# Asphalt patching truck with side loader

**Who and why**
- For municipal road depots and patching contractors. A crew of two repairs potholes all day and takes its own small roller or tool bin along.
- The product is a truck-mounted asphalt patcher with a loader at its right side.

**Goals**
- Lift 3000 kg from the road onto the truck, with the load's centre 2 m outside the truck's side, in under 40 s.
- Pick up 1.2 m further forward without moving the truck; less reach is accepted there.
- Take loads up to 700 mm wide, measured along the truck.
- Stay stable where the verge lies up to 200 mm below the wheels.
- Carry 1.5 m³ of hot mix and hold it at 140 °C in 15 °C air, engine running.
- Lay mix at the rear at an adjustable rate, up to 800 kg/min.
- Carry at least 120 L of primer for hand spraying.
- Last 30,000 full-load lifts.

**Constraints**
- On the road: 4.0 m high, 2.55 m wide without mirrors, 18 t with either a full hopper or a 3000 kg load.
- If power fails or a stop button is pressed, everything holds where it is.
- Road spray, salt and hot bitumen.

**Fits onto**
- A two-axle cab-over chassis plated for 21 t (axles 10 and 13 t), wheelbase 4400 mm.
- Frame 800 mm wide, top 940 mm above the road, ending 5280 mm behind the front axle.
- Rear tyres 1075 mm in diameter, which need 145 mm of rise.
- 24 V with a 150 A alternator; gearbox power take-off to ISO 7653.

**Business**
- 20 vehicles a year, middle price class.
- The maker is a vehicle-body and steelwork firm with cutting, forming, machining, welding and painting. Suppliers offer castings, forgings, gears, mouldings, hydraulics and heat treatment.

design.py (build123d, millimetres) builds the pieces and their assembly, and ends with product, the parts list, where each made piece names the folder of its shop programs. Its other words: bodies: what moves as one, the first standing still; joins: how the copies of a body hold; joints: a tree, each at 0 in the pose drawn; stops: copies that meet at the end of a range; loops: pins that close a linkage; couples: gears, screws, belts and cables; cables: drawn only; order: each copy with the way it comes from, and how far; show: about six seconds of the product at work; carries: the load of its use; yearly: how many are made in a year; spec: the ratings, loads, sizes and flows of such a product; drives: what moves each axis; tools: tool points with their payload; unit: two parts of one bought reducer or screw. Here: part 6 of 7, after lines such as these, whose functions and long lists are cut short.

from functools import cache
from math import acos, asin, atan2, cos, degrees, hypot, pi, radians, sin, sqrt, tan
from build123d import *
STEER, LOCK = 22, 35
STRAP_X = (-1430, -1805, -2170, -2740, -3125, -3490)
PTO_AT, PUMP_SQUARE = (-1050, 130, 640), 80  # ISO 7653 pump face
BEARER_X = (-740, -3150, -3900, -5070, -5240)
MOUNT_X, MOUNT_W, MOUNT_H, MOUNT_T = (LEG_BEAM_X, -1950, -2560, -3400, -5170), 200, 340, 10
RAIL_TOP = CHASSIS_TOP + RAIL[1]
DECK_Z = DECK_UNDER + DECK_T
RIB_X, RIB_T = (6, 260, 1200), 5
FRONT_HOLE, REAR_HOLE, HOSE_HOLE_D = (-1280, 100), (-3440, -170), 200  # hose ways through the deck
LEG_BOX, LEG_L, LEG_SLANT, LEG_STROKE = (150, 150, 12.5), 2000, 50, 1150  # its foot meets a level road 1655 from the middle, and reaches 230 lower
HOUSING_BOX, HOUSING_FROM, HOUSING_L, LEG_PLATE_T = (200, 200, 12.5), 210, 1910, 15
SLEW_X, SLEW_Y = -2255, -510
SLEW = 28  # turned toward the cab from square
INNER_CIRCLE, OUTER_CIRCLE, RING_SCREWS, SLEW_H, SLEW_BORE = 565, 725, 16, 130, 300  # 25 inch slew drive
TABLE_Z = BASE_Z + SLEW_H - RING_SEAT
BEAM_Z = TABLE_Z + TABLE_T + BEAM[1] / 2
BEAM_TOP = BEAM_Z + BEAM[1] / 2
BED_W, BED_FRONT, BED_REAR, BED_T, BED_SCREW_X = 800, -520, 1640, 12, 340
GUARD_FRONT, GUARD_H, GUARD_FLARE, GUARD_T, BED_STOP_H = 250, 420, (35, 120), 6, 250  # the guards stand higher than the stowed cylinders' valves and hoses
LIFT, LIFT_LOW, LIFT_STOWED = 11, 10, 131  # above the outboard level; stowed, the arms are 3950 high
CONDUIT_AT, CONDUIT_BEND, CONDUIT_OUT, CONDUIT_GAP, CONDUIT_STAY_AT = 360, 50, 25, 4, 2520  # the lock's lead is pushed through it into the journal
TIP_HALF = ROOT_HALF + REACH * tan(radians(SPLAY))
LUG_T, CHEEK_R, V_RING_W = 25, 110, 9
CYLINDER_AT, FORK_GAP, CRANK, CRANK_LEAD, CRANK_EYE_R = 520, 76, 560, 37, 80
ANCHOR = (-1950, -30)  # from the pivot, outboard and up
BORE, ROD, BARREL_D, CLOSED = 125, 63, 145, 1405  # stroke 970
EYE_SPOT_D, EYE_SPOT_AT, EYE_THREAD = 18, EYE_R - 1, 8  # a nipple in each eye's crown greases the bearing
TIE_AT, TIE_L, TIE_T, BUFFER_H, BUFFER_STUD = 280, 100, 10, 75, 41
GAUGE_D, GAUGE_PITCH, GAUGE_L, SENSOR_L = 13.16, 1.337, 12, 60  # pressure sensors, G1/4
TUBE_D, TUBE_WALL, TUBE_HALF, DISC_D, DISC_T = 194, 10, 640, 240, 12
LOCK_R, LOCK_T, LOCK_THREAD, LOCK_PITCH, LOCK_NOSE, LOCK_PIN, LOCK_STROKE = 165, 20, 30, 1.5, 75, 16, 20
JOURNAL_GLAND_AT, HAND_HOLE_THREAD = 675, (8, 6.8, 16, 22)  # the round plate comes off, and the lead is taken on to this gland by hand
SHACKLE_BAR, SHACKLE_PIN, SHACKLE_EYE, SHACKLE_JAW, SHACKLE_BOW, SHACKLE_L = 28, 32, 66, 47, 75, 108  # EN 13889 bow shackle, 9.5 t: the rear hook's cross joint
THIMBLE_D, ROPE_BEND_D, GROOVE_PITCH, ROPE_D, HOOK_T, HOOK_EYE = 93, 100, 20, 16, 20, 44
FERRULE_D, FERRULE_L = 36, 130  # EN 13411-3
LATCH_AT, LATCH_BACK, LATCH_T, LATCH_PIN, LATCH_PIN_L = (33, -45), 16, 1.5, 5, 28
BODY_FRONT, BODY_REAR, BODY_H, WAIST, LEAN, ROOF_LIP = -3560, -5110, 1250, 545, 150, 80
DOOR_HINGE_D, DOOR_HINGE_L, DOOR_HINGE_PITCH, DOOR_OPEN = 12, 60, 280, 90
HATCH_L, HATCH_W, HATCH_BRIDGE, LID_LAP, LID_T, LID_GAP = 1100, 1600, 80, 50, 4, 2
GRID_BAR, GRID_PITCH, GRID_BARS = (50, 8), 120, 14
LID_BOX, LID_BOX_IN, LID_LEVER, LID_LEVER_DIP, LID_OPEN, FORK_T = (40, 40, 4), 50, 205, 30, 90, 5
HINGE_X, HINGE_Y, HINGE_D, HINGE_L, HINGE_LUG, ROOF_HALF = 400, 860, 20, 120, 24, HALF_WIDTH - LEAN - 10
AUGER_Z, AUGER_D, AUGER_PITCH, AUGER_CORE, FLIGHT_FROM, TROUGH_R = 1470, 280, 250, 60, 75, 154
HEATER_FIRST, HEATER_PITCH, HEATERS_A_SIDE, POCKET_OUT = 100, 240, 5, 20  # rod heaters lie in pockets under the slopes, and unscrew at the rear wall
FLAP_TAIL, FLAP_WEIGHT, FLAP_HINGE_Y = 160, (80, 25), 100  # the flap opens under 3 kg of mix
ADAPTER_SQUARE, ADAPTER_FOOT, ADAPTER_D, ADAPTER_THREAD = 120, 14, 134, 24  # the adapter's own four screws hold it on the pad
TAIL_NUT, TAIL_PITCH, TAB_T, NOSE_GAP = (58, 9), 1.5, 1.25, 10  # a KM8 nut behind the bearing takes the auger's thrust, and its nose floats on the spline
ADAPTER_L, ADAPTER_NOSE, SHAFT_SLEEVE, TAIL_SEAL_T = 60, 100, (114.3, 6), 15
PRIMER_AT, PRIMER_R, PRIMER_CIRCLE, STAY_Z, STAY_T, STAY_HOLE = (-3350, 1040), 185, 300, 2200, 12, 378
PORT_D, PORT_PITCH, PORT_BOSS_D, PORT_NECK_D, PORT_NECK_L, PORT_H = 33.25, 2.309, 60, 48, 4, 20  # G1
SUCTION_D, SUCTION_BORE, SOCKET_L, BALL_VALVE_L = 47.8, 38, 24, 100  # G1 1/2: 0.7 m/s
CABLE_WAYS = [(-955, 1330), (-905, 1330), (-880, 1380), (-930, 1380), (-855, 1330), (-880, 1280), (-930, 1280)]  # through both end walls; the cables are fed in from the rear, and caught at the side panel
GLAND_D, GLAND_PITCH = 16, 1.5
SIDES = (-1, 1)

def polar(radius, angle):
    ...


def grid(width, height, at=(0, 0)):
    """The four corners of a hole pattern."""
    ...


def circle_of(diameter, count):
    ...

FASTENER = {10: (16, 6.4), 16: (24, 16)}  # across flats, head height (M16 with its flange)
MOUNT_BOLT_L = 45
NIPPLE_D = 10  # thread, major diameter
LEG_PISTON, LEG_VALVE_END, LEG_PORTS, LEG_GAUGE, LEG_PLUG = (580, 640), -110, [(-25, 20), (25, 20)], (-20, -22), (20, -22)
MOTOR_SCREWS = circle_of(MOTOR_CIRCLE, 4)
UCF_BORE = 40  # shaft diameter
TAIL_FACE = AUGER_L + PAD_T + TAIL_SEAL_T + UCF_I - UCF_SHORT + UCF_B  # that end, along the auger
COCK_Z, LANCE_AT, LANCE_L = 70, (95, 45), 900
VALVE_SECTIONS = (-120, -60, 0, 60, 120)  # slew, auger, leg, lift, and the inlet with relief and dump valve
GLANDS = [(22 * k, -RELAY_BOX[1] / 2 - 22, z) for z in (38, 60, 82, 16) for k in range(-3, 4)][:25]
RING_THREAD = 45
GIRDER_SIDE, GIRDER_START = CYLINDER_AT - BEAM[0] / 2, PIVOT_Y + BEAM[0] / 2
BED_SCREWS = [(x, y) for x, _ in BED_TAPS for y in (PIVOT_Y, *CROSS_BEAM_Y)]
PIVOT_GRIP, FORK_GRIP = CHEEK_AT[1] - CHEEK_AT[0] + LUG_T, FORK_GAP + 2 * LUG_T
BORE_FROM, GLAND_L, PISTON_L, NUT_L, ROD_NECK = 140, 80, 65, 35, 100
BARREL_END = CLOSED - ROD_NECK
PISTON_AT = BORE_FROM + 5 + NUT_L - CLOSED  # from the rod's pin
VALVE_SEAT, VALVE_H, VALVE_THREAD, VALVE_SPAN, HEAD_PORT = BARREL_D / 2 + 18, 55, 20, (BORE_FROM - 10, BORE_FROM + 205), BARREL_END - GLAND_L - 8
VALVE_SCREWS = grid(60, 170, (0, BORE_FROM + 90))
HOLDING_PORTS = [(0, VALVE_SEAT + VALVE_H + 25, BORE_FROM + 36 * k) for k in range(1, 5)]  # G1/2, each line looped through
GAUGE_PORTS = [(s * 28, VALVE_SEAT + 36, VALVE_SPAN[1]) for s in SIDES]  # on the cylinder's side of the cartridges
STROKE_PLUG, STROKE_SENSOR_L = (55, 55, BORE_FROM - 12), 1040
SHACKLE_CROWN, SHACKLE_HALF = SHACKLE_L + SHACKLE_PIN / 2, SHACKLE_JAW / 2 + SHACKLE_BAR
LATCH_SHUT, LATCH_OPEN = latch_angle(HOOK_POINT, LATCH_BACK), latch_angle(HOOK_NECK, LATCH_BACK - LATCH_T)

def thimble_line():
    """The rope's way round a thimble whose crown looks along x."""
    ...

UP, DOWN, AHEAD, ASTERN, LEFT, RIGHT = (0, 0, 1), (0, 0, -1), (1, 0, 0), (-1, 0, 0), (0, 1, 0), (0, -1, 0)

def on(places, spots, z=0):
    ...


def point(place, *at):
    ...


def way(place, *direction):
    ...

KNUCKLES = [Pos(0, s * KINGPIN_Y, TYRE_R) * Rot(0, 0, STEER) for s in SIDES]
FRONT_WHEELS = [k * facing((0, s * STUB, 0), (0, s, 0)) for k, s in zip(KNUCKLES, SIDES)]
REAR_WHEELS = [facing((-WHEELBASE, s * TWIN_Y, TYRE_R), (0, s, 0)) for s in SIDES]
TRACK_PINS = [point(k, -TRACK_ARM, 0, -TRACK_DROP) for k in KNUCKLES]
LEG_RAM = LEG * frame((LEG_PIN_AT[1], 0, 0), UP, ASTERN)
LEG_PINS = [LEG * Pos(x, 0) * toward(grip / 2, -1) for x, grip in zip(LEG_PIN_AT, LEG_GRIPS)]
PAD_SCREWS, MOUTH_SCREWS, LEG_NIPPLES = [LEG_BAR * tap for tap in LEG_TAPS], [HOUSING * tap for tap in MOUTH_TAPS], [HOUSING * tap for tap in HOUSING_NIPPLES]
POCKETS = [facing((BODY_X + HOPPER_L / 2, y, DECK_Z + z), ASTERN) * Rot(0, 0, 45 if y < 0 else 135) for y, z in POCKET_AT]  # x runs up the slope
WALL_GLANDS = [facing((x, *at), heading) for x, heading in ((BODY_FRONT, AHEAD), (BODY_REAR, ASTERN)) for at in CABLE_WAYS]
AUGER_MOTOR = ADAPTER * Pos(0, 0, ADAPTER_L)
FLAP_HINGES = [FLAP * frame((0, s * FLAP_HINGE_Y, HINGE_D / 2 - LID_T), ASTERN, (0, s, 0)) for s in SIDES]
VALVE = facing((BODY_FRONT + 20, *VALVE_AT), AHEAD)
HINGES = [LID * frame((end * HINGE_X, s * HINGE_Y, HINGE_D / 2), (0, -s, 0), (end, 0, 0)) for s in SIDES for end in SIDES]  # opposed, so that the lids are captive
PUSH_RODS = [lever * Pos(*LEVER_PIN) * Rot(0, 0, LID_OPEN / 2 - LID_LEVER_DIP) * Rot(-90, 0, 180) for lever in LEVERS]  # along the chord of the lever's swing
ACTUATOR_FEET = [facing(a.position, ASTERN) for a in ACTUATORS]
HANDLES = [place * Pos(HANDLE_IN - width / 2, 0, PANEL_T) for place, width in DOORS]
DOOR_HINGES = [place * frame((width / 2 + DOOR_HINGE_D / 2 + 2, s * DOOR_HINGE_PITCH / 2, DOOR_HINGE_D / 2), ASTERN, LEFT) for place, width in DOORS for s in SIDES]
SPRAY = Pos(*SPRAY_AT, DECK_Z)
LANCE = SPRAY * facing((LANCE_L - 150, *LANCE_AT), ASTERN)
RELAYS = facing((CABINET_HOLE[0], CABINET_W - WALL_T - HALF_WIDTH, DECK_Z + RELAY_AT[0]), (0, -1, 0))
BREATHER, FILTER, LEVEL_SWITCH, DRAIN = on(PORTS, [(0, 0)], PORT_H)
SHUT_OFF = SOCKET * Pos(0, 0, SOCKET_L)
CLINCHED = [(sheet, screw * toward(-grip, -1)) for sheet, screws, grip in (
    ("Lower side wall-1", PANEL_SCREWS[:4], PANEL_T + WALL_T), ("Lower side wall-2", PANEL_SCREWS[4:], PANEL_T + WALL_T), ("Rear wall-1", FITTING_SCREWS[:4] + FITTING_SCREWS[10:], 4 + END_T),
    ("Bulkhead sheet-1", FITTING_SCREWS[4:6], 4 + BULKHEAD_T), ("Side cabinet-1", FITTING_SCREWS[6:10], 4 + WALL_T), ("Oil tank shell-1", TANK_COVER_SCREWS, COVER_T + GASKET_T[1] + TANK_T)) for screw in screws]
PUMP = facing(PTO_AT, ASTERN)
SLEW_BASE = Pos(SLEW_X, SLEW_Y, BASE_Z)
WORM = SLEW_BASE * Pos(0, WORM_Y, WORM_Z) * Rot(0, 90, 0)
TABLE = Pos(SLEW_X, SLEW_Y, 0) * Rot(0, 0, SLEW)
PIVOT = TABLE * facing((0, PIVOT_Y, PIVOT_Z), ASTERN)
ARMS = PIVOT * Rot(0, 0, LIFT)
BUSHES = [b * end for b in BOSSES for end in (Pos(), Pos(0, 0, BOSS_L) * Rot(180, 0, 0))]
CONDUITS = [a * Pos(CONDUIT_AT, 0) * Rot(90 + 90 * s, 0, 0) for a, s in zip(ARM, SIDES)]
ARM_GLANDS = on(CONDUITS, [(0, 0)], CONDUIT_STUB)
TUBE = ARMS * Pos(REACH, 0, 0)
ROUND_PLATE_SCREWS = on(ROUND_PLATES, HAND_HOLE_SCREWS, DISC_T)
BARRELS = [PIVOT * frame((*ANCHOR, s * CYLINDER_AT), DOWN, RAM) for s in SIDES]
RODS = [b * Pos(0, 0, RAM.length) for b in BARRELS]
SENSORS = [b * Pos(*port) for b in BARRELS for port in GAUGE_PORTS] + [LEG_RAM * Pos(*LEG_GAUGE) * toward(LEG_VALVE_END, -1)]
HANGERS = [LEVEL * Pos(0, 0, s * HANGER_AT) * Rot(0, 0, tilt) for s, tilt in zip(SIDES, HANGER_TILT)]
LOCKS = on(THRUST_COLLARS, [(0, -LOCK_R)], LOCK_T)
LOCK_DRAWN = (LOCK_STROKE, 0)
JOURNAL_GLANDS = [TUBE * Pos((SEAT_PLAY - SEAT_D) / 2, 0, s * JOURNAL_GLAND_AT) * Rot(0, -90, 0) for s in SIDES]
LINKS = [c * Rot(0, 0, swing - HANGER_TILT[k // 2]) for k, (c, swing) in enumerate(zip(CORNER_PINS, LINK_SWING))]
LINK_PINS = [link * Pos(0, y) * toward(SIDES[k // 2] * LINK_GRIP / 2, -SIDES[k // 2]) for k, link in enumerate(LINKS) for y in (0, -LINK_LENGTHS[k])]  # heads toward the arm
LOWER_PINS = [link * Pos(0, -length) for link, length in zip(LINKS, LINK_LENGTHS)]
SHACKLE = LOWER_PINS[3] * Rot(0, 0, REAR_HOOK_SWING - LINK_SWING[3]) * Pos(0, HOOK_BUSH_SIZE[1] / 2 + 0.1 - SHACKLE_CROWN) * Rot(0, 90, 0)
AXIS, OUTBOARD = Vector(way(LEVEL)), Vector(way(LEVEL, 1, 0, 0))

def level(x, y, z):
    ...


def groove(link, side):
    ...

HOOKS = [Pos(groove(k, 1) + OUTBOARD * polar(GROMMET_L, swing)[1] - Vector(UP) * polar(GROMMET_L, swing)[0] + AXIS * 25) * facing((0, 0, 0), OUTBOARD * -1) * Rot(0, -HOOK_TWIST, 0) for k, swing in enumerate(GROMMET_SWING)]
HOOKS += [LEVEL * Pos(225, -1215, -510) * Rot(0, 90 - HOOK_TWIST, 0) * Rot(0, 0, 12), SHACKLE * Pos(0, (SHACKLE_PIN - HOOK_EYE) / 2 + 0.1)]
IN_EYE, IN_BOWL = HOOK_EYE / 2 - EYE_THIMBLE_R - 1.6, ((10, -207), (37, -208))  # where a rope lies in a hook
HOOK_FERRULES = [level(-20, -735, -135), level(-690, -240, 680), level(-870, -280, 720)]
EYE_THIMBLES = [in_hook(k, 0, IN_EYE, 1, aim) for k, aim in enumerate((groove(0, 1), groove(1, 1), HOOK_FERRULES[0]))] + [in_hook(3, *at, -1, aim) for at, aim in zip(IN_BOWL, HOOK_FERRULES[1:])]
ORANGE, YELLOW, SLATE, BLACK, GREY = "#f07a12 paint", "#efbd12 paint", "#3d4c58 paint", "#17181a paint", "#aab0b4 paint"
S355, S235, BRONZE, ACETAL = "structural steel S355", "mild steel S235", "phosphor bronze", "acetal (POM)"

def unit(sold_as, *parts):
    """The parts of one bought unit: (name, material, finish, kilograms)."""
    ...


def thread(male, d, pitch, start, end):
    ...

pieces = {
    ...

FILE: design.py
    **unit("stabiliser cylinder 80/60 x 1150, hydraulic, with lock valve and stroke sensor 24 V, eyes for 36 mm pins 1920 apart, 250 bar",
           ("Leg cylinder barrel", "steel", BLACK, 45), ("Leg cylinder rod", "steel, hard chromed", "chrome", 31), ("Leg stroke sensor", "stainless steel", "stainless steel", 0.7)),
    **unit("electric linear actuator 24 V 1.5 A, 1500 N, 6 mm/s, stroke 300, self-locking, with end switches, IP66", ("Lid actuator housing", "aluminium", "aluminium", 0.92), ("Lid actuator rod", "stainless steel", "stainless steel", 0.52)),
    **unit("motor-driven lock bolt 24 V 25 W, drawn with 600 N at 8 mm/s and sprung out, pin 16, stroke 20, M30 x 1.5, with a switch at each end, IP67",
           ("Hanger lock", "steel", BLACK, 1.4), ("Hanger lock bolt", "hardened steel", "steel", 0.27)),
    **unit("screw-in rod heater 24 V 200 W, 12.5 x 1450, M16 x 1.5, with thermostat 160 C and thermal cut-out in an IP66 head", ("Rod heater", "stainless steel", "stainless steel", 1.1)),
    **unit("inductive switch 24 V, range 4 mm, for 100 C, in a block with fixing feet, IP67", ("Lid switch", "PBT-GF30", "black plastic", 0.14)),
    **unit("heating jacket 24 V 100 W, a clad half shell of mineral wool for a 324 pipe, with thermostat 160 C and thermal cut-out", ("Spout heating jacket", "mineral wool", "#b9bdc1 felt", 1)),
    **unit("emulsion spray set: reversible gear pump 24 V 120 W, 8 L/min, bypass at 4 bar, with 8 m hose and trigger lance in a clip", ("Primer pump", "cast iron", BLACK, 9), ("Spray lance", "stainless steel", "stainless steel", 1.2)),
    **unit("flanged bearing unit UCF208 for 200 C, shaft 40, bolts 102 apart", ("Auger bearing housing", "cast iron", "green paint", 1.28),
           ("Auger bearing outer ring", "bearing steel 100Cr6 with steel shields", "bright steel", 0.341), ("Auger bearing inner ring", "bearing steel 100Cr6", "bright steel", 0.279)),
    **unit("dual counterbalance valve, flange mounted, 40 L/min, set to 250 bar, with two gauge ports", ("Holding valve", "steel", "zinc steel", 9)),
    **unit("primer vessel 160 L with vented cap and outlet cock", ("Primer tank", "steel", ORANGE, 75)),
    **unit("mineral wool slab, 120 thick, cut to fit", ("Slope insulation", "mineral wool", "#c9b873 felt", 5.5)),
    **unit("mineral wool pipe shell, 80 thick, cut to fit", ("Trough insulation", "mineral wool", "#c9b873 felt", 1.1)),
    **unit("mineral wool board, 50 thick, cut to fit round the sleeve", ("Front end insulation", "mineral wool", "#c9b873 felt", 7)),
    **unit("mineral wool board, 50 thick, cut to fit round the spout", ("Rear end insulation", "mineral wool", "#c9b873 felt", 6.5)),
    **unit("foil-faced mineral wool board, 60 thick, cut to fit", ("Lid insulation", "mineral wool", "#b9bdc1 felt", 4.9)),
    **unit("foil-faced mineral wool board, 60 thick, cut to fit round the hatches", ("Ceiling insulation", "mineral wool", "#b9bdc1 felt", 8.6)),
    **unit("weld-on hinge with a 12 mm pin and fixed brass ring, barrel 20 across and 120 long, with a welding lug", *[(f"{leaf} hinge {half}", S235, ORANGE, 0.18) for leaf in ("Lid", "Flap") for half in ("pin", "barrel")]),
    **unit("weld-on hinge 12 x 60 with a riveted pin and a stop at 90 degrees", ("Door hinge", S235, ORANGE, 0.05), ("Door hinge leaf", S235, GREY, 0.05)),
    **unit("blind rivet nut M10, flat head, sheet 3.5-6, steel", ("Rivet nut", "zinc steel", "zinc steel", 0.011)),
    **unit("EPDM edge strip for 5 mm plate, cut to length", ("Deck edge strip", "rubber EPDM", "black rubber", 0.04)),
    **unit("EPDM edge strip for 12 mm plate, cut to length", ("Stay edge strip", "rubber EPDM", "black rubber", 0.13)),
    **unit("rubber grommet for a 20 mm hole, 20 x 15, 3 mm panel", ("Lamp grommet", "rubber EPDM", "black rubber", 0.002)),
    **unit("return filter G1, 10 micron, with dip pipe and blockage switch 24 V", ("Return filter", "aluminium", BLACK, 2)),
    **unit("filler breather G1 with dipstick", ("Breather", "steel", "zinc steel", 0.4)),
    **unit("ball valve G1 1/2, full bore", ("Shut-off valve", "steel", "zinc steel", 1.8)),
    **unit("weld-on half socket G1 1/2, EN 10241", ("Suction socket", S235, ORANGE, 0.13)),
    **unit("weld-on bow handle 200 x 75, 16 round", ("Grab handle", S235, ORANGE, 0.5)),
    **unit("ribbed end plug for a 42.4 pipe", ("Post plug", "rubber EPDM", "black rubber", 0.02)),
    **unit("magnetic screw plug DIN 910 G1 with sealing ring", ("Drain plug", "steel", "zinc steel", 0.2)),
    **unit("flat gasket NBR, 3 thick, cut to the cover", ("Cover gasket", "rubber NBR", "black rubber", 0.15)),
    **unit("oil level switch G1, 24 V", ("Level switch", "stainless steel", "stainless steel", 0.3)),
    **unit("sealed relay box IP66, 24 V: stop relay, two-channel mobile controller with load-moment limiter, tilt sensor and proportional outputs, three heater relays, fuses and terminal rail", ("Relay box", "PC", "grey plastic", 2.4), ("Relay box lid", "PC", "grey plastic", 0.3)),
    **unit("mushroom stop button in a box with fixing feet, two break contacts, IP66", ("Emergency stop box", "PC", "yellow plastic", 0.13), ("Emergency stop button", "PA6", "red plastic", 0.03)),
    **unit("hold-to-run pendant 24 V, twelve buttons and emergency stop, with holster and 8 m spiral lead", ("Pendant", "PC", "yellow plastic", 0.7), ("Pendant stop button", "PA6", "red plastic", 0.03)),
    **unit("LED work lamp 24 V 27 W", ("Work lamp", "aluminium", "white paint", 0.7)),
    **unit("two-channel pressure sensor G1/4, 400 bar, 24 V, CAN", ("Pressure sensor", "stainless steel", "stainless steel", 0.1)),
    **unit("rubber stop buffer 100 x 75, stud M16 x 41", ("Rest buffer", "rubber NR", "black rubber", 0.8)),
    **unit("snap-in recessed quarter-turn latch 60 x 90, with detents", ("Panel handle", "PA6", "black plastic", 0.04), ("Door latch", "zinc", "zinc steel", 0.1), ("Latch cam", "zinc steel", "zinc steel", 0.06)),
    **unit("V-ring seal V-120 A", ("V-ring seal", "rubber NBR", "black rubber", 0.02)),
    **unit("grease nipple M10x1, DIN 71412 A, straight", ("Grease nipple", "zinc steel", "zinc steel", 0.006)),
    **unit("washer DIN 1441 for a 50 mm pin", ("Link washer", "zinc steel", "zinc steel", 0.1)),
    **unit("washer ISO 8738 for a 36 mm pin", ("Leg washer", "zinc steel", "zinc steel", 0.055)),
    **unit("slotted spring pin ISO 8752 10 x 70, heavy duty, 70.16 kN", ("Spring pin", "spring steel", "oiled spring steel", 0.026)),
    **unit("slotted spring pin ISO 8752 6 x 32, heavy duty, 26.04 kN", ("Actuator pin", "spring steel", "oiled spring steel", 0.004)),
    **unit("sprung safety latch kit for a hook 20 thick, with its slotted spring pin ISO 8752 5 x 28", ("Hook latch", "steel", ORANGE, 0.07), ("Hook latch pin", "spring steel", "oiled spring steel", 0.003)),
    **unit("heavy wire rope thimble for 16 mm rope, galvanised", ("Eye thimble", "zinc steel", "zinc steel", 0.3)),
    **unit("bow shackle EN 13889, 9.5 t, with bolt 32, nut and split pin", ("Shackle bow", "forged steel", ORANGE, 2.4), ("Shackle bolt", "steel", "zinc steel", 1.1), ("Shackle nut", "steel", "zinc steel", 0.16),
           ("Shackle split pin", "steel", "zinc steel", 0.012)),
}
PORT_FITTINGS = ("Breather", "Return filter", "Level switch", "Drain plug")
for name in PORT_FITTINGS:
    pieces[name]["threads"] = [thread(True, PORT_D, PORT_PITCH, (0, 0, -16), (0, 0, 0))]
pieces["Grease nipple"]["threads"] = [thread(True, 10, 1, (0, 0, -5.5), (0, 0, 0))]
pieces["Cylinder barrel"]["threads"] = [thread(False, 12, 1.75, (x, VALVE_SEAT, z), (x, VALVE_SEAT - VALVE_THREAD, z)) for x, z in VALVE_SCREWS]
pieces["Cylinder barrel"]["threads"].append(thread(False, BORE, 2, (0, 0, BARREL_END - 12), (0, 0, BARREL_END - 52)))
pieces["Cylinder gland"]["threads"] = [thread(True, BORE, 2, (0, 0, BARREL_END - 52), (0, 0, BARREL_END - 12))]
for name, male in (("Cylinder rod", True), ("Piston nut", False)):
    pieces[name]["threads"] = [thread(male, 48, 2, (0, 0, PISTON_AT - NUT_L), (0, 0, PISTON_AT))]
for name, s in zip(("Cylinder barrel", "Cylinder rod"), SIDES):
    pieces[name]["threads"].append(thread(False, NIPPLE_D, 1, (0, 0, s * EYE_SPOT_AT), (0, 0, s * (EYE_SPOT_AT - EYE_THREAD))))
pieces["Shut-off valve"]["threads"] = [thread(True, SUCTION_D, PORT_PITCH, (0, 0, -16), (0, 0, 0))]
pieces["Suction socket"]["threads"] = [thread(False, SUCTION_D, PORT_PITCH, (0, 0, SOCKET_L), (0, 0, 0))]
pieces["Mounting bolt"]["threads"] = [thread(True, 16, 2, (0, 0, -MOUNT_BOLT_L), (0, 0, -7))]
pieces["Mounting nut"]["threads"] = [thread(False, 16, 2, (0, 0, 0), (0, 0, FASTENER[16][1]))]
pieces["Hanger lock"]["threads"] = [thread(True, LOCK_THREAD, LOCK_PITCH, (0, 0, -LOCK_NOSE), (0, 0, 0))]
pieces["Pressure sensor"]["threads"] = [thread(True, GAUGE_D, GAUGE_PITCH, (0, 0, -GAUGE_L), (0, 0, 0))]
pieces["Holding valve"]["threads"] = [thread(False, GAUGE_D, GAUGE_PITCH, (x, y, z), (x, y, z - GAUGE_L - 3)) for x, y, z in GAUGE_PORTS]
pieces["Leg cylinder barrel"]["threads"] = [thread(False, GAUGE_D, GAUGE_PITCH, (*LEG_GAUGE, LEG_VALVE_END), (*LEG_GAUGE, LEG_VALVE_END + GAUGE_L + 3))]
for name in ("Deck edge strip", "Stay edge strip", "Lamp grommet"):
    pieces[name]["flexible"] = True
pieces["Rivet nut"]["threads"] = [thread(False, 10, 1.5, (0, 0, -12.5), (0, 0, -22.5))]
pieces["Rod heater"]["threads"] = [thread(True, GLAND_D, GLAND_PITCH, (0, 0, -10), (0, 0, 0))]
pieces["Auger drive adapter"]["threads"] = [thread(False, 12, 1.75, (*at, ADAPTER_L), (*at, ADAPTER_L - ADAPTER_THREAD)) for at in MOTOR_SCREWS]
pieces["Auger"]["threads"] = [thread(True, UCF_BORE, TAIL_PITCH, (0, 0, TAIL_FACE + 16), (0, 0, TAIL_FACE - 2))]
pieces["Auger nut"]["threads"] = [thread(False, UCF_BORE, TAIL_PITCH, (0, 0, 0), (0, 0, TAIL_NUT[1]))]
pieces["Shackle bolt"]["threads"] = [thread(True, SHACKLE_PIN, 3.5, (0, 0, -2 * SHACKLE_HALF - 35), (0, 0, 5 - 2 * SHACKLE_HALF))]
pieces["Shackle nut"]["threads"] = [thread(False, SHACKLE_PIN, 3.5, (0, 0, 0), (0, 0, 20))]
pieces["Rest buffer"]["threads"] = [thread(True, 16, 2, (0, 0, -BUFFER_STUD), (0, 0, 0))]
pieces["Slew ring"]["threads"] = [thread(False, 20, 2.5, (*p, SLEW_H), (*p, SLEW_H - RING_THREAD)) for p in circle_of(OUTER_CIRCLE, RING_SCREWS)]
pieces["Truck engine and gearbox"]["threads"] = [thread(False, 12, 1.75, (PTO_AT[0], *p), (PTO_AT[0] + 28, *p)) for p in grid(PUMP_SQUARE, PUMP_SQUARE, PTO_AT[1:])]


def n(name, *numbers):
    """Copies by number; the first if none is given."""
    return [f"{name}-{k}" for k in numbers or (1,)]


def span(name, last, first=1):
    return n(name, *range(first, last + 1))


def firsts(*names):
    return [f"{name}-1" for name in names]


def batch(name, size, k):
    """The k-th run of size copies, counted from 0."""
    return span(name, size * (k + 1), size * k + 1)


ENDS, HANDS, CORNER_NAMES = ("front", "rear"), ("right", "left"), ("front outer", "front inner", "rear lower", "rear upper")
HOOK_NAMES = ("outer hook", "inner hook", "leg hook", "rear hook")
LEG_PIN_NAMES = ("Lower leg pin", "Upper leg pin")
HOOK_THIMBLES = [n("Eye thimble", k) for k in (1, 2, 3)] + [n("Eye thimble", 4, 5)]
DOOR_NAMES = [f"{side} {place} locker" for side in HANDS for place in ("rear", "middle")] + ["lower cabinet", "upper cabinet"]
DOOR_LEAVES, DOOR_WALLS = span("Locker panel", 4) + firsts("Lower cabinet panel", "Upper cabinet panel"), n("Lower side wall", 1, 1, 2, 2) + n("Side cabinet", 1, 1)
SPOOLS = span("Thimble", 3) + n("Hook bush")  # on the links' lower pins
LINK_PAIRS = [batch("Link plate", 2, k) for k in range(3)] + [span("Short link plate", 2)]
LINK_SIDES = [plates[::-SIDES[k // 2]] for k, plates in enumerate(LINK_PAIRS)]  # under the pins' heads, under their washers
TRUCK_COUNTS = {"Front tyre": 2, "Tyre": 4, "Fog lamp": 4, "Step tread": 4, "Tank strap": len(STRAP_X),
                **dict.fromkeys(("Front rim", "Front hub", "Hub cap", "Rear rim", "Rear hub", "Front mudguard", "Cab catch", "Marker lamp", "Roof lamp", "Screen wiper", "Rear mudguard", "Tail lamp",
                                 "Rim ring", "Mudflap", "Wing reflector", "Indicator"), 2)}
ARM_PARTS = ("Arm outer web", "Arm top flange", "Arm bottom flange", "Root diaphragm", "Tip diaphragm", "Arm root cap", "Arm inner web", "Arm end cap", "Root boss", "Crank tie",
             "Arm conduit", "Conduit stay", "Journal")


def barrel_parts(k):
    return [f"{name}-{k + 1}" for name in ("Cylinder barrel", "Cylinder gland", "Rod seal", "Rod wiper", "Eye bearing race", "Stroke sensor")]


def rod_parts(k):
    return [f"{name}-{k + 1}" for name in ("Cylinder rod", "Piston", "Piston nut", "Piston seal")] + batch("Guide ring", 2, k) + n("Eye bearing race", k + 3)


bodies = {
    "truck": firsts("Chassis frame"),
    "right knuckle": n("Right knuckle"), "left knuckle": n("Left knuckle"), "track rod": n("Track rod"),
    **{f"front {side} wheel": [f"{name}-{k + 1}" for name in ("Front tyre", "Front rim", "Front hub", "Hub cap", "Rim ring")] for k, side in enumerate(HANDS)},
    **{f"rear {side} wheel": batch("Tyre", 2, k) + n("Rear rim", k + 1) + n("Rear hub", k + 1) for k, side in enumerate(HANDS)},
    **{f"{side} lid": [f"{name}-{k + 1}" for name in ("Hopper lid", "Lid insulation", "Lid shaft")] + batch("Lid hinge barrel", 2, k) + batch("Lid lever", 2, k) + batch("Lid tube cap", 2, k) + n("Actuator pin", k + 3) for k, side in enumerate(HANDS)},
    **{f"{side} actuator {part}": n(f"Lid actuator {part}", k + 1) for k, side in enumerate(HANDS) for part in ("housing", "rod")},
    **{f"{name} door": [DOOR_LEAVES[k]] + n("Panel handle", k + 1) + batch("Door hinge leaf", 2, k) for k, name in enumerate(DOOR_NAMES)},
    **{f"{name} latch": n("Door latch", k + 1) + n("Latch cam", k + 1) for k, name in enumerate(DOOR_NAMES)},
    "chute flap": firsts("Chute flap", "Flap weight") + span("Flap hinge barrel", 2),
    "leg": firsts("Stabiliser leg", "Leg foot", "Leg cylinder rod") + span("Wear pad", 4) + span("Pad screw, thread lock", len(PAD_SCREWS)),
    **{name.lower(): n(name) + n("Leg washer", k) + n("Spring pin", len(LINK_PINS) + k) for k, name in enumerate(LEG_PIN_NAMES, 1)},
    "auger": firsts("Auger", "Auger motor shaft", "Auger bearing inner ring", "Auger tab washer", "Auger nut"),
    "slew worm": n("Slew worm"),
    "turntable": firsts("Slew ring", "Turntable plate", "Pivot beam", "Load bed", "Bed stop") + span("Outer ring screw", RING_SCREWS) + span("Bed screw, thread lock", len(BED_SCREWS))
    + [c for name, count in {"Girder": 2, "Girder cover plate": 2, "Girder sole": 2, "Beam cap": 4, "Cross beam": 2, "Pivot cheek": 4, "Anchor lug": 4, "Lashing eye": 2, "Rest buffer": 2, "Pivot pin": 2, "Cylinder pin": 2, "Keeper plate": 4,
                             "Keeper screw, thread lock": 8, "Bed guard": 2, "Pivot shim": 4, "Eye spacer": 4, "Eye bearing ball": 2}.items() for c in span(name, count)],
    "arms": [c for name in (*ARM_PARTS, "Round plate", "Collar", "Thrust collar", "Hanger lock") for c in span(name, 2)] + span("Round plate screw, thread lock", len(ROUND_PLATE_SCREWS))
    + [c for name in ("Pivot bush", "V-ring seal", "Crank plate", "Root doubler") for c in span(name, 4)] + span("Cable gland", len(WALL_GLANDS) + 4, len(WALL_GLANDS) + 1)
    + n("Cross tube") + span("Set screw, thread lock", 4) + n("Cylinder pin", 3, 4) + n("Keeper plate", 5, 6) + span("Keeper screw, thread lock", 12, 9) + span("Eye spacer", 8, 5) + n("Eye bearing ball", 3, 4) + span("Grease nipple", 2),
    **{f"{end} barrel": barrel_parts(k) + n("Holding valve", k + 1) + batch("Holding valve screw", 4, k) + batch("Pressure sensor", 2, k) + n("Grease nipple", k + 7) for k, end in enumerate(ENDS)},
    **{f"{end} rod": rod_parts(k) + n("Grease nipple", k + 9) for k, end in enumerate(ENDS)},
    **{f"{end} hanger": n("Hanger plate", k + 1) + n("Hanger hub", k + 1) + batch("Hanger shell", 2, k) + batch("Shell screw, thread lock", 2, k) + batch("Hanger lug", 4, k) + n("Grease nipple", k + 3) for k, end in enumerate(ENDS)},
    **{f"{end} lock": n("Hanger lock bolt", k + 1) for k, end in enumerate(ENDS)},
    **{f"{corner} link": LINK_SIDES[k] + [c for name in ("Link pin", "Link washer", "Spring pin") for c in batch(name, 2, k)] + SPOOLS[k:k + 1] for k, corner in enumerate(CORNER_NAMES)},
    "shackle": firsts("Shackle bow", "Shackle bolt", "Shackle nut", "Shackle split pin"),
    **{name: n("Plate hook", k + 1) + n("Hook latch pin", k + 1) + HOOK_THIMBLES[k] for k, name in enumerate(HOOK_NAMES)},
    **{f"{name} latch": n("Hook latch", k + 1) for k, name in enumerate(HOOK_NAMES)},
}


def joined(kind, these, those):
    return [[a, b, kind] for a in these for b in those]


def weld(these, those):  # MAG fillet welds, throat 0.75 of the thinner wall and 8 at most
    return joined("weld", these, those)


RAILS, SIDE_RAILS, BEARERS, END_WALLS = span("Subframe rail", 2), firsts("Right side rail", "Left side rail"), span("Bearer", len(BEARER_X)), firsts("Front wall", "Rear wall")
HOPPER_ENDS, TANK_END_PLATES = firsts("Front hopper end", "Rear hopper end"), firsts("Oil tank suction end", "Oil tank switch end")
joins = [
    *weld(BEARERS[:3] + span("Base beam", 2) + n("Leg beam"), RAILS + SIDE_RAILS), *weld(BEARERS[3:], RAILS + span("Tail rail", 2)), *weld(n("Slew base plate"), span("Base beam", 2) + span("Base tie", 2)),
    *weld(span("Base tie", 2), span("Base beam", 2)), *weld(span("Torsion beam", 3), n("Base beam", 2) + n("Leg beam")),
    *weld(n("Leg plate"), firsts("Leg housing", "Leg beam")), *weld(n("Leg plate", 2), firsts("Leg housing", "Bearer")), *weld(n("Stabiliser leg"), n("Leg foot")),
    *weld(n("Leg housing"), n("Mouth collar")),
    *weld(n("Sill", 2), n("Sill cap")), *weld(n("Pivot beam"), span("Beam cap", 2)),
    *weld(firsts("Front deck", "Rear deck"), SIDE_RAILS), *weld(n("Middle deck"), firsts("Left side rail", "Slew base plate")),
    *weld(n("Front deck"), firsts("Bearer", "Leg beam", "Slew base plate") + span("Side beam", 2) + span("Bulkhead post", 2)), *weld(n("Rear deck"), n("Bearer", 2) + span("Sill", 2) + firsts("Front wall", "Side cabinet")),
    *weld(n("Body floor"), BEARERS[2:] + n("Rear wall") + [c for name in ("Lower side wall", "Tail rail", "Wheel skirt", "Locker liner") for c in span(name, 2)]),
    *weld(span("Bulkhead post", 2), firsts("Bulkhead middle rail", "Bulkhead sheet")), *weld(span("Bulkhead shoulder", 2), n("Bulkhead top rail")),
    *weld(END_WALLS, span("Lower side wall", 2) + span("Upper side wall", 2) + n("Body roof")), *weld(n("Body roof"), n("Headboard") + span("Headboard gusset", 2) + span("Upper side wall", 2) + span("Lid hinge pin", 4)),
    *weld(n("Headboard"), span("Headboard gusset", 2) + firsts("Headboard post", "Grab handle")), *weld(HOPPER_ENDS + span("Hopper cradle", 2), n("Trough") + span("Hopper slope", 2)), *weld(n("Trough"), span("Hopper slope", 2)),
    *weld(n("Rear deck"), HOPPER_ENDS[:1]), *weld(n("Body floor"), HOPPER_ENDS[1:] + span("Hopper cradle", 2)), *weld(span("Hopper bearer", 2), n("Bearer", 3, 4)), *weld(span("Short bearer", 2), n("Bearer", 3) + n("Rear deck")),
    *weld(n("Hopper keel"), firsts("Trough", "Body floor")), *weld(span("Heater pocket", len(POCKETS)), firsts("Front hopper end", "Rear wall")),
    *weld(HOPPER_ENDS, span("Grid bar", GRID_BARS)), *weld(n("Shaft sleeve"), firsts("Front hopper end", "Front wall")), *weld(n("Rear wall"), span("Actuator post", 2)),
    *weld(n("Chute half", 2), span("Flap hinge pin", 2)), *weld(n("Chute flap"), n("Flap weight") + span("Flap hinge barrel", 2)),
    *weld(n("Spout"), firsts("Rear hopper end", "Rear wall", "Chute half")), *weld(n("Chute half"), n("Chute half", 2)), *weld(span("Chute half", 2), n("Chute top")), *weld(n("Chute half", 2), n("Chute flange")),
    *weld(n("Front wall"), firsts("Motor pad", "Valve pad", "Primer tank stay", "Headboard post")), *weld(n("Side cabinet"), firsts("Cabinet top", "Cabinet back", "Front wall") + span("Cabinet rib", 2)),
    *weld(n("Oil tank shell"), n("Oil tank floor") + TANK_END_PLATES + n("Port boss", 1, 2)), *weld(n("Oil tank floor"), TANK_END_PLATES + n("Oil tank baffle") + n("Port boss", 4)),
    *weld(TANK_END_PLATES[:1], n("Suction socket")), *weld(TANK_END_PLATES[1:], n("Port boss", 3)),
    *weld(n("Turntable plate"), n("Pivot beam") + span("Girder", 2) + n("Cross beam") + span("Pivot cheek", 4)), *weld(n("Pivot beam"), span("Girder", 2) + span("Pivot cheek", 4)), *weld(span("Girder", 2), span("Cross beam", 2)),
    *weld(firsts("Load bed", "Bed stop"), span("Bed guard", 2)), *weld(n("Load bed"), n("Bed stop")), *weld(n("Cross tube"), span("Journal", 2)),
]

for k in range(2):
    outer, top, bottom, root_wall, tip_wall, cap, inner, end, boss, tie, conduit, stay, journal = ([f"{name}-{k + 1}"] for name in ARM_PARTS)
    hanger, hub = n("Hanger plate", k + 1), n("Hanger hub", k + 1)
    joins += [
        *weld(RAILS[k:k + 1], batch("Mounting plate", len(MOUNT_X), k)), *weld(n("Side beam", k + 1), batch("Side beam rib", len(RIB_X), k)), *weld(n("Bulkhead post", k + 1), n("Bulkhead shoulder", k + 1)),
        *weld(n("Lower side wall", k + 1), n("Upper side wall", k + 1)), *weld(n("Hopper slope", k + 1), batch("Heater pocket", HEATERS_A_SIDE, k)), *weld(RAILS[k:k + 1], n("Hopper bearer", k + 1) + n("Short bearer", k + 1)), *weld(n("Short bearer", k + 1), n("Short bearer cap", k + 1)),
        *weld(n("Hopper lid", k + 1), batch("Lid hinge barrel", 2, k) + n("Lid shaft", k + 1)), *weld(n("Lid shaft", k + 1), batch("Lid lever", 2, k)), *weld(n("Actuator post", k + 1), batch("Actuator lug", 2, k)),
        *joined("press", n("Actuator pin", k + 1), batch("Actuator lug", 2, k)), *joined("press", n("Actuator pin", k + 3), batch("Lid lever", 2, k)),
        *weld(n("Locker liner", k + 1), n("Locker end", k + 1) + n("Lower side wall", k + 1)), *weld(n("Upper side wall", k + 1), n("Wall seam strip", k + 1)),
        *joined("glue", n("Hopper slope", k + 1), batch("Slope insulation", 3, k)), *joined("glue", n("Hopper lid", k + 1), n("Lid insulation", k + 1)),  # silicate adhesive
        *joined("glue", HOPPER_ENDS[k:k + 1], n(f"{ENDS[k].title()} end insulation")),
        *weld(n("Girder", k + 1), n("Girder cover plate", k + 1) + n("Girder sole", k + 1) + n("Lashing eye", k + 1)),
        *weld(n("Girder cover plate", k + 1), batch("Anchor lug", 2, k) + n("Pivot beam")), *weld(n("Turntable plate"), n("Girder sole", k + 1)),
        *weld(RAILS[k:k + 1], batch("Subframe rail cap", 2, k)), *weld(SIDE_RAILS[k:k + 1], n("Side rail cap", 2 * k + 1, 2 * k + 5)), *weld(n("Tail rail", k + 1), n("Side rail cap", 2 * k + 2, 2 * k + 6)),
        *weld(n("Lid shaft", k + 1), batch("Lid tube cap", 2, k)), *weld(n("Actuator post", k + 1), n("Lid tube cap", k + 5)), *weld(n("Girder", k + 1), n("Beam cap", k + 3)),
        *weld(outer + inner, top + bottom + cap + end + journal), *weld(inner, boss + root_wall + tip_wall + stay + conduit), *weld(conduit, stay), *weld(batch("Crank plate", 2, k), boss + tie),
        *weld(n("Root doubler", 2 * k + 1), inner + boss), *weld(n("Root doubler", 2 * k + 2), outer + boss),
        *joined("press", boss, batch("Pivot bush", 2, k)), *weld(hanger, hub + batch("Hanger lug", 4, k)), *weld(journal, n("Thrust collar", k + 1)),
    ]
joins += [[f"Clinch nut-{k}", sheet, "press"] for k, (sheet, _) in enumerate(CLINCHED, 1)] + joined("crimp", span("Rivet nut", 2), n("Right side rail")) + joined("press", n("Post plug"), n("Headboard post"))
joins += joined("glue", n("Trough"), span("Trough insulation", 6)) + joined("glue", n("Body roof"), n("Ceiling insulation"))
joins += joined("glue", n("Spout"), span("Spout heating jacket", 2)) + joined("clamp", n("Spray lance"), n("Primer pump"))
for k, (leaf, wall) in enumerate(zip(DOOR_LEAVES, DOOR_WALLS)):
    joins += joined("snap", n("Panel handle", k + 1), [leaf]) + weld([leaf], batch("Door hinge leaf", 2, k)) + weld([wall], batch("Door hinge", 2, k))
for k, thimbles in enumerate(HOOK_THIMBLES, 1):
    joins += joined("linked", thimbles, n("Plate hook", k)) + joined("press", n("Hook latch pin", k), n("Plate hook", k))
for k, plates in enumerate(LINK_SIDES):
    joins += weld(plates[:1], batch("Link pin", 2, k))
joins += [[f"Spring pin-{k}", pin, "press"] for k, pin in enumerate(span("Link pin", len(LINK_PINS)) + firsts(*LEG_PIN_NAMES), 1)]
joins += [[f"{part}-{k}", f"{seat}-{k}", "press"] for part, seat in (("Rod wiper", "Cylinder gland"), ("Stroke sensor", "Cylinder barrel")) for k in (1, 2)]
joins += [[f"V-ring seal-{k}", f"Pivot bush-{k}", "press"] for k in range(1, len(BUSHES) + 1)]  # it holds by its own stretch
joins += [["Auger bearing inner ring-1", "Auger-1", "press"]]  # a slip fit: the nut takes the thrust, and the ring's two grub screws only turn it


def hinge(name, parent, moves, place, **more):
    return {"name": name, "type": "hinge", "on": parent, "moves": moves, "at": point(place), "axis": way(place), **more}


def slide(*words, **more):
    return {**hinge(*words, **more), "type": "slide"}


LIFT_RANGE, SLEW_RANGE = [LIFT_LOW - LIFT, LIFT_STOWED - LIFT], [-SLEW, 0]
STEER_RANGE = [-LOCK - STEER, LOCK - STEER]
WEIGHT_EDGE = Vector(FLAP_TAIL - 10 - FLAP_WEIGHT[0], FLAP_WEIGHT[1] + LID_T - HINGE_D / 2)  # the one nearest the hinge meets the chute's wall
FLAP_OPEN = round(degrees(acos(-HINGE_D / 2 / WEIGHT_EDGE.length) - atan2(WEIGHT_EDGE.Y, WEIGHT_EDGE.X)), 2)
LATCH_RANGE, LOCK_RANGES = [round(LATCH_OPEN - LATCH_SHUT, 2), 0], [[-drawn, LOCK_STROKE - drawn] for drawn in LOCK_DRAWN]
joints = [
    hinge("slew", "truck", "turntable", SLEW_BASE, range=SLEW_RANGE),
    hinge("lift", "turntable", "arms", PIVOT, range=LIFT_RANGE, after={"slew": -SLEW}),  # below 27 degrees it works at any slew angle
    hinge("auger", "truck", "auger", AUGER_MOTOR),
    slide("leg", "truck", "leg", LEG_RAM, range=[0, LEG_STROKE]),
    hinge("lower leg pin", "leg", "lower leg pin", LEG_PINS[0]), hinge("upper leg pin", "truck", "upper leg pin", LEG_PINS[1]),  # they float in their holes
    hinge("chute flap", "truck", "chute flap", FLAP_HINGES[1], range=[0, FLAP_OPEN], holds_by="load"),
    hinge("slew worm", "truck", "slew worm", WORM),
    hinge("steer", "truck", "right knuckle", KNUCKLES[0], range=STEER_RANGE, holds_by="hand"),  # by the driver, through the truck's steering gear
    hinge("left steer", "truck", "left knuckle", KNUCKLES[1]),
    hinge("track rod", "right knuckle", "track rod", Pos(TRACK_PINS[0])),
]
for k, side in enumerate(HANDS):  # the truck's drive, brakes and springs are part of the bought unit
    joints += [hinge(f"front {side} wheel", f"{side} knuckle", f"front {side} wheel", FRONT_WHEELS[k]), hinge(f"rear {side} wheel", "truck", f"rear {side} wheel", REAR_WHEELS[k]),
               hinge(f"{side} lid", "truck", f"{side} lid", HINGES[k + 1], range=[0, LID_OPEN]), hinge(f"{side} actuator housing", "truck", f"{side} actuator housing", ACTUATOR_FEET[k]),
               slide(f"{side} actuator rod", f"{side} actuator housing", f"{side} actuator rod", PUSH_RODS[k])]
for k, name in enumerate(DOOR_NAMES):
    joints += [hinge(f"{name} door", "truck", f"{name} door", DOOR_HINGES[2 * k], range=[0, DOOR_OPEN], after={f"{name} latch": 90}, holds_by=n("Latch cam", k + 1) + [DOOR_WALLS[k]]),
               hinge(f"{name} latch", f"{name} door", f"{name} latch", HANDLES[k], holds_by=n("Door latch", k + 1) + n("Panel handle", k + 1))]
for k, end in enumerate(ENDS):
    joints += [hinge(f"{end} barrel", "turntable", f"{end} barrel", PIVOT * Pos(*ANCHOR, SIDES[k] * CYLINDER_AT)),
               slide(f"{end} rod", f"{end} barrel", f"{end} rod", RODS[k]), slide(f"{end} lock", "arms", f"{end} lock", LOCKS[k], range=LOCK_RANGES[k]),
               hinge(f"{end} hanger", "arms", f"{end} hanger", HANGERS[k], slack=True, after={f"{end} lock": LOCK_RANGES[k][1]})]
for k, corner in enumerate(CORNER_NAMES):
    joints.append(hinge(f"{corner} link", f"{ENDS[k // 2]} hanger", f"{corner} link", LINKS[k], slack=True))
joints.append(hinge("shackle", "rear upper link", "shackle", LOWER_PINS[3], slack=True))
for name, parent, place in zip(HOOK_NAMES, ("front outer link", "front inner link", "front hanger", "shackle"), on(HOOKS[:3], [(0, IN_EYE)]) + [SHACKLE]):
    joints.append(hinge(name, parent, name, place, slack=True))  # the first three hang on ropes and swing every way
for k, (name, place) in enumerate(zip(HOOK_NAMES, on(HOOKS, [LATCH_AT])), 1):
    joints.append(hinge(f"{name} latch", name, f"{name} latch", place, range=LATCH_RANGE, holds_by=n("Hook latch", k) + n("Hook latch pin", k)))

loops = [{"between": [f"{end} rod", "arms"], "at": point(RODS[k]), "axis": way(PIVOT)} for k, end in enumerate(ENDS)]
loops += [{"between": [f"{side} actuator rod", f"{side} lid"], "at": point(PUSH_RODS[k]), "axis": list(AHEAD)} for k, side in enumerate(HANDS)]
loops.append({"between": ["track rod", "left knuckle"], "at": TRACK_PINS[1], "axis": list(UP)})


# ---------------------------------------------------------------- ropes, hoses and wires
def station(body, at, heading):
    return [body, [round(v, 1) for v in Vector(at)], [round(v, 4) for v in Vector(heading).normalized()]]


def backwards(stations):
    return [[body, at, [-v for v in heading]] for body, at, heading in stations[::-1]]


def bight(body, centre, axis, heading):
    """Half a turn round a link's thimble, for a rope that arrives along heading."""
    across = axis.cross(heading).normalized()
    ahead, r = across.cross(axis), ROPE_BEND_D / 2
    return [station(body, centre + across * r, heading), station(body, centre + ahead * r, -across), station(body, centre - across * r, -heading)]


def through_hook(thimble):
    line, place = thimble_line(), EYE_THIMBLES[thimble]
    stations = [station(HOOK_NAMES[min(thimble, 3)], point(place, *line @ (k / 6)), way(place, *line % (k / 6))) for k in range(7)]
    return stations if (line @ 0).Y > 0 else backwards(stations)


def wire_rope(stations):
    return {"d": ROPE_D, "finish": "blackened steel", "through": stations}


def ferrule(body, centre, heading):
    return {"d": FERRULE_D, "finish": "aluminium", "through": [station(body, centre + heading * s * FERRULE_L / 2, heading) for s in SIDES]}


def rope_eye(turn, centre, axis, sleeve_body, sleeve):
    """From the rope's dead end in its ferrule, round the turn and back out."""
    heading = (centre - sleeve).normalized()
    across = axis.cross(heading).normalized()
    strand = lambda s: [station(sleeve_body, sleeve + (across * ROPE_D + heading * z * FERRULE_L) * s / 2, heading * s) for z in SIDES]
    return strand(1) + turn + strand(-1), ferrule(sleeve_body, sleeve, heading)


def on_thimble(link, sleeve_body, *at):
    centre, sleeve = groove(link, -1), level(*at)
    return rope_eye(bight(f"{CORNER_NAMES[link]} link", centre, AXIS, (centre - sleeve).normalized()), centre, AXIS, sleeve_body, sleeve)


def on_hook(thimble, sleeve_body):
    place = EYE_THIMBLES[thimble]
    return rope_eye(through_hook(thimble), place.position, Vector(way(place)), sleeve_body, HOOK_FERRULES[thimble - 2])


def sling(start, body, drape, end):
    (first, first_ferrule), (last, last_ferrule) = start, end
    spots = [Vector(first[-1][1]), *drape, Vector(last[-1][1])]
    middle = [station(body, b, (b - a).normalized() + (c - b).normalized()) for a, b, c in zip(spots, spots[1:], spots[2:])]
    return [wire_rope(first + middle + backwards(last)), first_ferrule, last_ferrule]


def grommet(k):
    top = groove(k, 1)
    loop = bight(f"{CORNER_NAMES[k]} link", top, AXIS, (top - EYE_THIMBLES[k].position).normalized()) + through_hook(k)
    return wire_rope(loop + loop[:1])


def laid(d, finish, *legs):
    """A hose or wire from corner to corner, each rounded off; a body's name holds for the corners after it."""
    corners = []
    for leg in legs:
        if isinstance(leg, str):
            body = leg
        else:
            corners.append((body, Vector(leg)))
    through = []
    for k, ((first, a), (second, b)) in enumerate(zip(corners, corners[1:])):
        heading, bends = (b - a).normalized(), (k > 0, k < len(corners) - 2)
        back = min(5 * d, (b - a).length / max(sum(bends), 1) - 2)
        through += [station(first, a + heading * back * bends[0], heading), station(second, b - heading * back * bends[1], heading)]
    return {"d": d, "finish": finish, "through": through}


def hose(*legs, d=22):  # 22 across: DN12, 275 bar; 29: DN19, 280 bar; 32: DN25, return; 48: DN38, suction
    return laid(d, "black rubber", *legs)


def wire(*legs, d=8):
    return laid(d, "black plastic", *legs)


OVER_TUBE = [level(*polar(TUBE_D / 2 + ROPE_D, angle), z) for angle, z in ((10, 610), (80, 575), (150, 555))]
SPLICE = [level(-385 - 35 * k, -370 - 95 * k, 570) for k in (-1, 0, 1)]
ropes = [
    grommet(0), grommet(1),
    *sling(on_thimble(0, "front hanger", 330, -1355, -680), "front hanger", [level(285, -1770, -660), level(120, -2000, -650), level(-120, -2105, -650), level(-395, -2020, -650), level(-525, -1780, -670)],
           on_thimble(1, "front hanger", -520, -1150, -720)),
    *sling(on_hook(3, "rear hook"), "rear hook", [level(-340, -470, 220)], on_hook(2, "front hanger")),
    *sling(on_thimble(2, "rear lower link", 115, -230, 665), "rear hook", OVER_TUBE + SPLICE + [level(-530, -620, 600), level(-750, -675, 630), level(-880, -520, 665)], on_hook(4, "rear hook")),
    ferrule("rear hook", SPLICE[1], (SPLICE[2] - SPLICE[1]).normalized()),
]

# Oil: tank, ball valve, pump (50 L/min at 1000 rpm), sectional valve (relief 200 bar), back through the return filter and its dip pipe, and over the baffle.
# Spool 1 feeds the slew motor (20 L/min, 175 bar), spool 2 the auger motor (9 to 20 L/min, 175 bar: 450 to 1000 kg a minute), spool 3 the leg through its lock valve (20 L/min).
# Spool 4 feeds both lift cylinders through their holding valves: 28 s up, 32 s down.
# Primer: vessel, cock, gear pump, lance. Run backwards with the lance in a drum, the pump fills the vessel from the road.
# The end fittings of hoses, the plugs in spare ports, the coil of the lance's hose, and the ties that hold hoses and wires to each bearer, are left out
UNDER_BEARERS, UNDER_DECK, ON_DECK = RAIL_TOP - 45, RAIL_TOP + 80, DECK_Z + 20
BESIDE_BED, OUTSIDE_GIRDER = (BED_W / 2 + GUARD_T + GIRDER_SIDE) / 2, CYLINDER_AT + 115


def from_valve(section, port, over, down_to):
    """Up from a port, across the wall and down again at y = over."""
    x, y, z = point(VALVE, VALVE_SECTIONS[section], 100, (35, 95)[port])
    top = z + 130 + 32 * section
    return ["truck", (x, y, z), (x, y, top), (x, over, top), (x, over, down_to)]


def to_cylinder(line):
    """Under the deck, up through the slew ring, over the rear girder and along the outside of its cylinder."""
    (x, y, z), side, top = HOLDING_PORTS[2 + line], 14 * SIDES[line], HOLDING_PORTS[0][1] + 80
    start, lane = from_valve(3, line, REAR_HOLE[1] + 20, UNDER_DECK - 10), SLEW_Y + 40 + side
    return hose(*start, (start[-1][0], lane - 30, UNDER_DECK - 10), (BEARER_X[1] - 110, lane, UNDER_BEARERS), (SLEW_X, lane, UNDER_BEARERS), "turntable", point(TABLE, 20, 35 + side, BEAM_Z - 20),
                point(TABLE, -BESIDE_BED, 300 - side, BEAM_Z - 20), point(TABLE, -BESIDE_BED, 300 - side, BEAM_TOP + 85), point(TABLE, -OUTSIDE_GIRDER, 350 - side, BEAM_TOP + 85 + side),
                "rear barrel", point(BARRELS[1], CYLINDER_AT - OUTSIDE_GIRDER, -70, z + 150), point(BARRELS[1], CYLINDER_AT - OUTSIDE_GIRDER, top, z + 110), point(BARRELS[1], x, top, z), point(BARRELS[1], x, y, z))


def between_cylinders(line):
    """Down the outside of each cylinder and across under the girders, clear of the load."""
    (x, y, z), ends = HOLDING_PORTS[line], []
    for end, barrel, s in zip(ENDS, BARRELS, SIDES):
        ends.append([f"{end} barrel", point(barrel, x, y, z), point(barrel, x, y + 80, z), point(barrel, s * (CYLINDER_AT - OUTSIDE_GIRDER), y + 80, z + 110)])
    under = [point(TABLE, -s * OUTSIDE_GIRDER, 1140 - 30 * line, TABLE_Z - 30) for s in SIDES]
    return hose(*ends[0], "turntable", *under, ends[1][0], *ends[1][:0:-1])


def up_the_housing(x, y, lane, plug_l):
    """Along the rear face of the leg's housing, over its top and down to the lock valve."""
    face, top = HOUSING_BOX[0] / 2 + 12, LEG_VALVE_END - plug_l - 125
    return [point(LEG_RAM, *at) for at in ((lane, face, 650), (lane, face, top), (x, y, top), (x, y, LEG_VALVE_END - plug_l))]


def to_leg(line):
    """Forward between the chassis rails and up through the deck."""
    start, (x, y) = from_valve(2, line, REAR_HOLE[1] + 48, UNDER_BEARERS - 15 + 30 * line), (FRONT_HOLE[0] + 25 * line, FRONT_HOLE[1] - 70)
    return hose(*start, (x - 500, start[-1][1], start[-1][2]), (x, y, start[-1][2]), (x, y, DECK_Z + 250), *up_the_housing(*LEG_PORTS[line], LEG_PORTS[line][0], 25))


SUCTION, PUMP_END, SLEW_PORT = point(SHUT_OFF, 0, 0, BALL_VALVE_L), point(PUMP, 0, 0, 290), point(WORM, 0, 66, -340)
SUCTION_Y, RETURN_AT = FRONT_HOLE[1] - 20, (FRONT_HOLE[0] - 50, FRONT_HOLE[1] + 45)
hoses = [
    hose("truck", SUCTION, (SUCTION[0], SUCTION_Y, SUCTION[2]), (SUCTION[0], SUCTION_Y, 930), (PUMP_END[0] + 40, PUMP_END[1] - 14, PUMP_END[2] + 46), d=48),
    hose(*from_valve(4, 0, REAR_HOLE[1] - 20, 760), (-3200, PUMP_END[1] + 80, 760), (PUMP_END[0] - 300, PUMP_END[1], PUMP_END[2]), PUMP_END, d=29),
    hose(*from_valve(4, 1, REAR_HOLE[1] - 20, 880), (-3280, 200, 880), (-3080, 200, UNDER_BEARERS - 10), (*RETURN_AT, UNDER_BEARERS - 10),
         (*RETURN_AT, point(FILTER, 0, 0, 400)[2]), point(FILTER, 0, 0, 400), point(FILTER, 0, 0, 255), d=32),
    *[run(line) for run in (to_cylinder, between_cylinders, to_leg) for line in range(2)],
    *[hose(*from_valve(0, line, 160 + 30 * line, ON_DECK), (SLEW_PORT[0] - 250, SLEW_PORT[1] + 150 + 30 * line, ON_DECK), (SLEW_PORT[0], SLEW_PORT[1] + 150, SLEW_PORT[2] + 20 * SIDES[line]),
           (*SLEW_PORT[:2], SLEW_PORT[2] + 20 * SIDES[line])) for line in range(2)],
    *[hose(*from_valve(1, line, 25 * SIDES[line], AUGER_Z + 400)[:-1], point(AUGER_MOTOR, 25 * SIDES[line], 300, 58), point(AUGER_MOTOR, 25 * SIDES[line], 70, 58)) for line in range(2)],
    hose("truck", (PRIMER_AT[0] + PRIMER_R - 5, PRIMER_AT[1], DECK_Z + COCK_Z), point(SPRAY, -70, 0, COCK_Z)),
    hose("truck", *[point(SPRAY, *at) for at in ((70, 0, COCK_Z), (300, 0, COCK_Z), (500, -100, 12), (LANCE_L, -100, 12), (LANCE_L, *LANCE_AT))], point(LANCE), d=18),
]


def from_relays(gland, level_at):
    """Down from a gland, inside the cabinet."""
    x, y, z = point(RELAYS, *GLANDS[gland])
    return ["truck", (x, y, z), (x, y, z - 150), (x, y - 150, z - 350), (x, y - 150, level_at)]


def forward(gland, lane, to_x):
    """Across under the deck to y = lane, then forward under the bearers."""
    start = from_relays(gland, UNDER_DECK + 30)
    return start + [(start[-1][0], lane, UNDER_DECK + 30), (BEARER_X[1] - 70, lane, UNDER_BEARERS + 25), (to_x, lane, UNDER_BEARERS + 25)]


def to_solenoid(section):
    start, plug = from_relays(section, UNDER_DECK), point(VALVE, VALVE_SECTIONS[section], -125, 90)
    x, y, beside_motor = REAR_HOLE[0] + 45 + 10 * section, REAR_HOLE[1] - 20, REAR_HOLE[1] + 68
    wall, low, high = BODY_FRONT + 5 + 8 * section, ON_DECK + 30 + 10 * section, plug[2] - 100 - 12 * section
    return wire(*start, (x, y, UNDER_DECK), (x, y, low), (x, beside_motor, low), (wall, beside_motor, low), (wall, beside_motor, high), (wall, plug[1], high), (*plug[:2], high), plug)


REAR_GLANDS, SUPPLY_GLANDS = (5, 6, 7, 8, 21, 22, 23), (9, 24)


def to_rear(k, *corners, d=8):
    """Through both end walls of the body."""
    y, z = CABLE_WAYS[k]
    return wire(*from_relays(REAR_GLANDS[k], z)[:3], (BODY_FRONT + 90, y, z), (BODY_REAR - 80, y, z), *corners, d=d)


def from_below(place, drop):
    return point(place, 0, -drop - 80, 25), point(place, 0, -drop, 25)


def to_front_deck(k, *corners):
    """Between the chassis rails and up through the deck."""
    x, y = FRONT_HOLE[0] - 20 - 10 * k, FRONT_HOLE[1] - 55
    return wire(*forward(15 + k, -290 + 10 * k, x), (x, y, UNDER_BEARERS + 25), (x, y, DECK_Z + 150), *corners)


def to_turntable(k, x, y):
    """Up through the slew ring, and out between the load bed and a girder."""
    lane = SLEW_Y - 30 - 12 * k
    return [*forward(11 + k, lane, SLEW_X), "turntable", (SLEW_X, lane, BEAM_Z + 20), point(TABLE, x, y, BEAM_Z + 20)]


def to_sensors(k):
    """One bus cable to a cylinder's two pressure sensors, looped on to its stroke sensor."""
    s, barrel, (x, y, z) = SIDES[k], BARRELS[k], STROKE_PLUG
    plugs = [[point(sensor, 0, 0, SENSOR_L + out) for out in (60, 0)] for sensor in SENSORS[2 * k:2 * k + 2]]
    lead = wire(*to_turntable(k, -s * BESIDE_BED, 360), point(TABLE, -s * BESIDE_BED, 360, BEAM_TOP + 60), point(TABLE, -s * BESIDE_BED, 900, BEAM_TOP + 60),
                f"{ENDS[k]} barrel", point(barrel, s * 88, 40, 600), *plugs[k])
    return [lead, wire(f"{ENDS[k]} barrel", *plugs[0][::-1], *plugs[1], d=6),
            wire(f"{ENDS[k]} barrel", *plugs[1][::-1], point(barrel, x + 25, y + 25, 450), point(barrel, x + 25, y + 25, z), point(barrel, x, y, z), d=6)]


def to_lock(k):
    """In a slack loop over the root boss, then through the conduit and the journal."""
    s, conduit, gland, chord = SIDES[k], CONDUITS[k], JOURNAL_GLANDS[k], CONDUIT_BEND * (1 - tan(pi / 8))
    beside_crank, over_cover = s * (CYLINDER_AT + FORK_GRIP / 2 + 20), BEAM_TOP + LUG_T + 10
    return wire(*to_turntable(2 + k, -s * BESIDE_BED, -135), point(TABLE, -s * BESIDE_BED, -135, BEAM_TOP + 50), point(TABLE, -s * (GIRDER_SIDE + 15), -250, over_cover),
                point(TABLE, -beside_crank, -250, over_cover), point(PIVOT, -230, 190, beside_crank), "arms", point(ARMS, 180, 160, beside_crank), point(ARM_GLANDS[k], 0, 0, 75),
                point(conduit, 0, 0, chord), point(conduit, chord, 0, 0), point(TUBE, 0, 0, s * TIP_HALF), point(TUBE, 0, 0, s * JOURNAL_GLAND_AT),
                point(gland, 0, 0, 80), point(LOCKS[k], -s * 22, 0, 40), d=6)
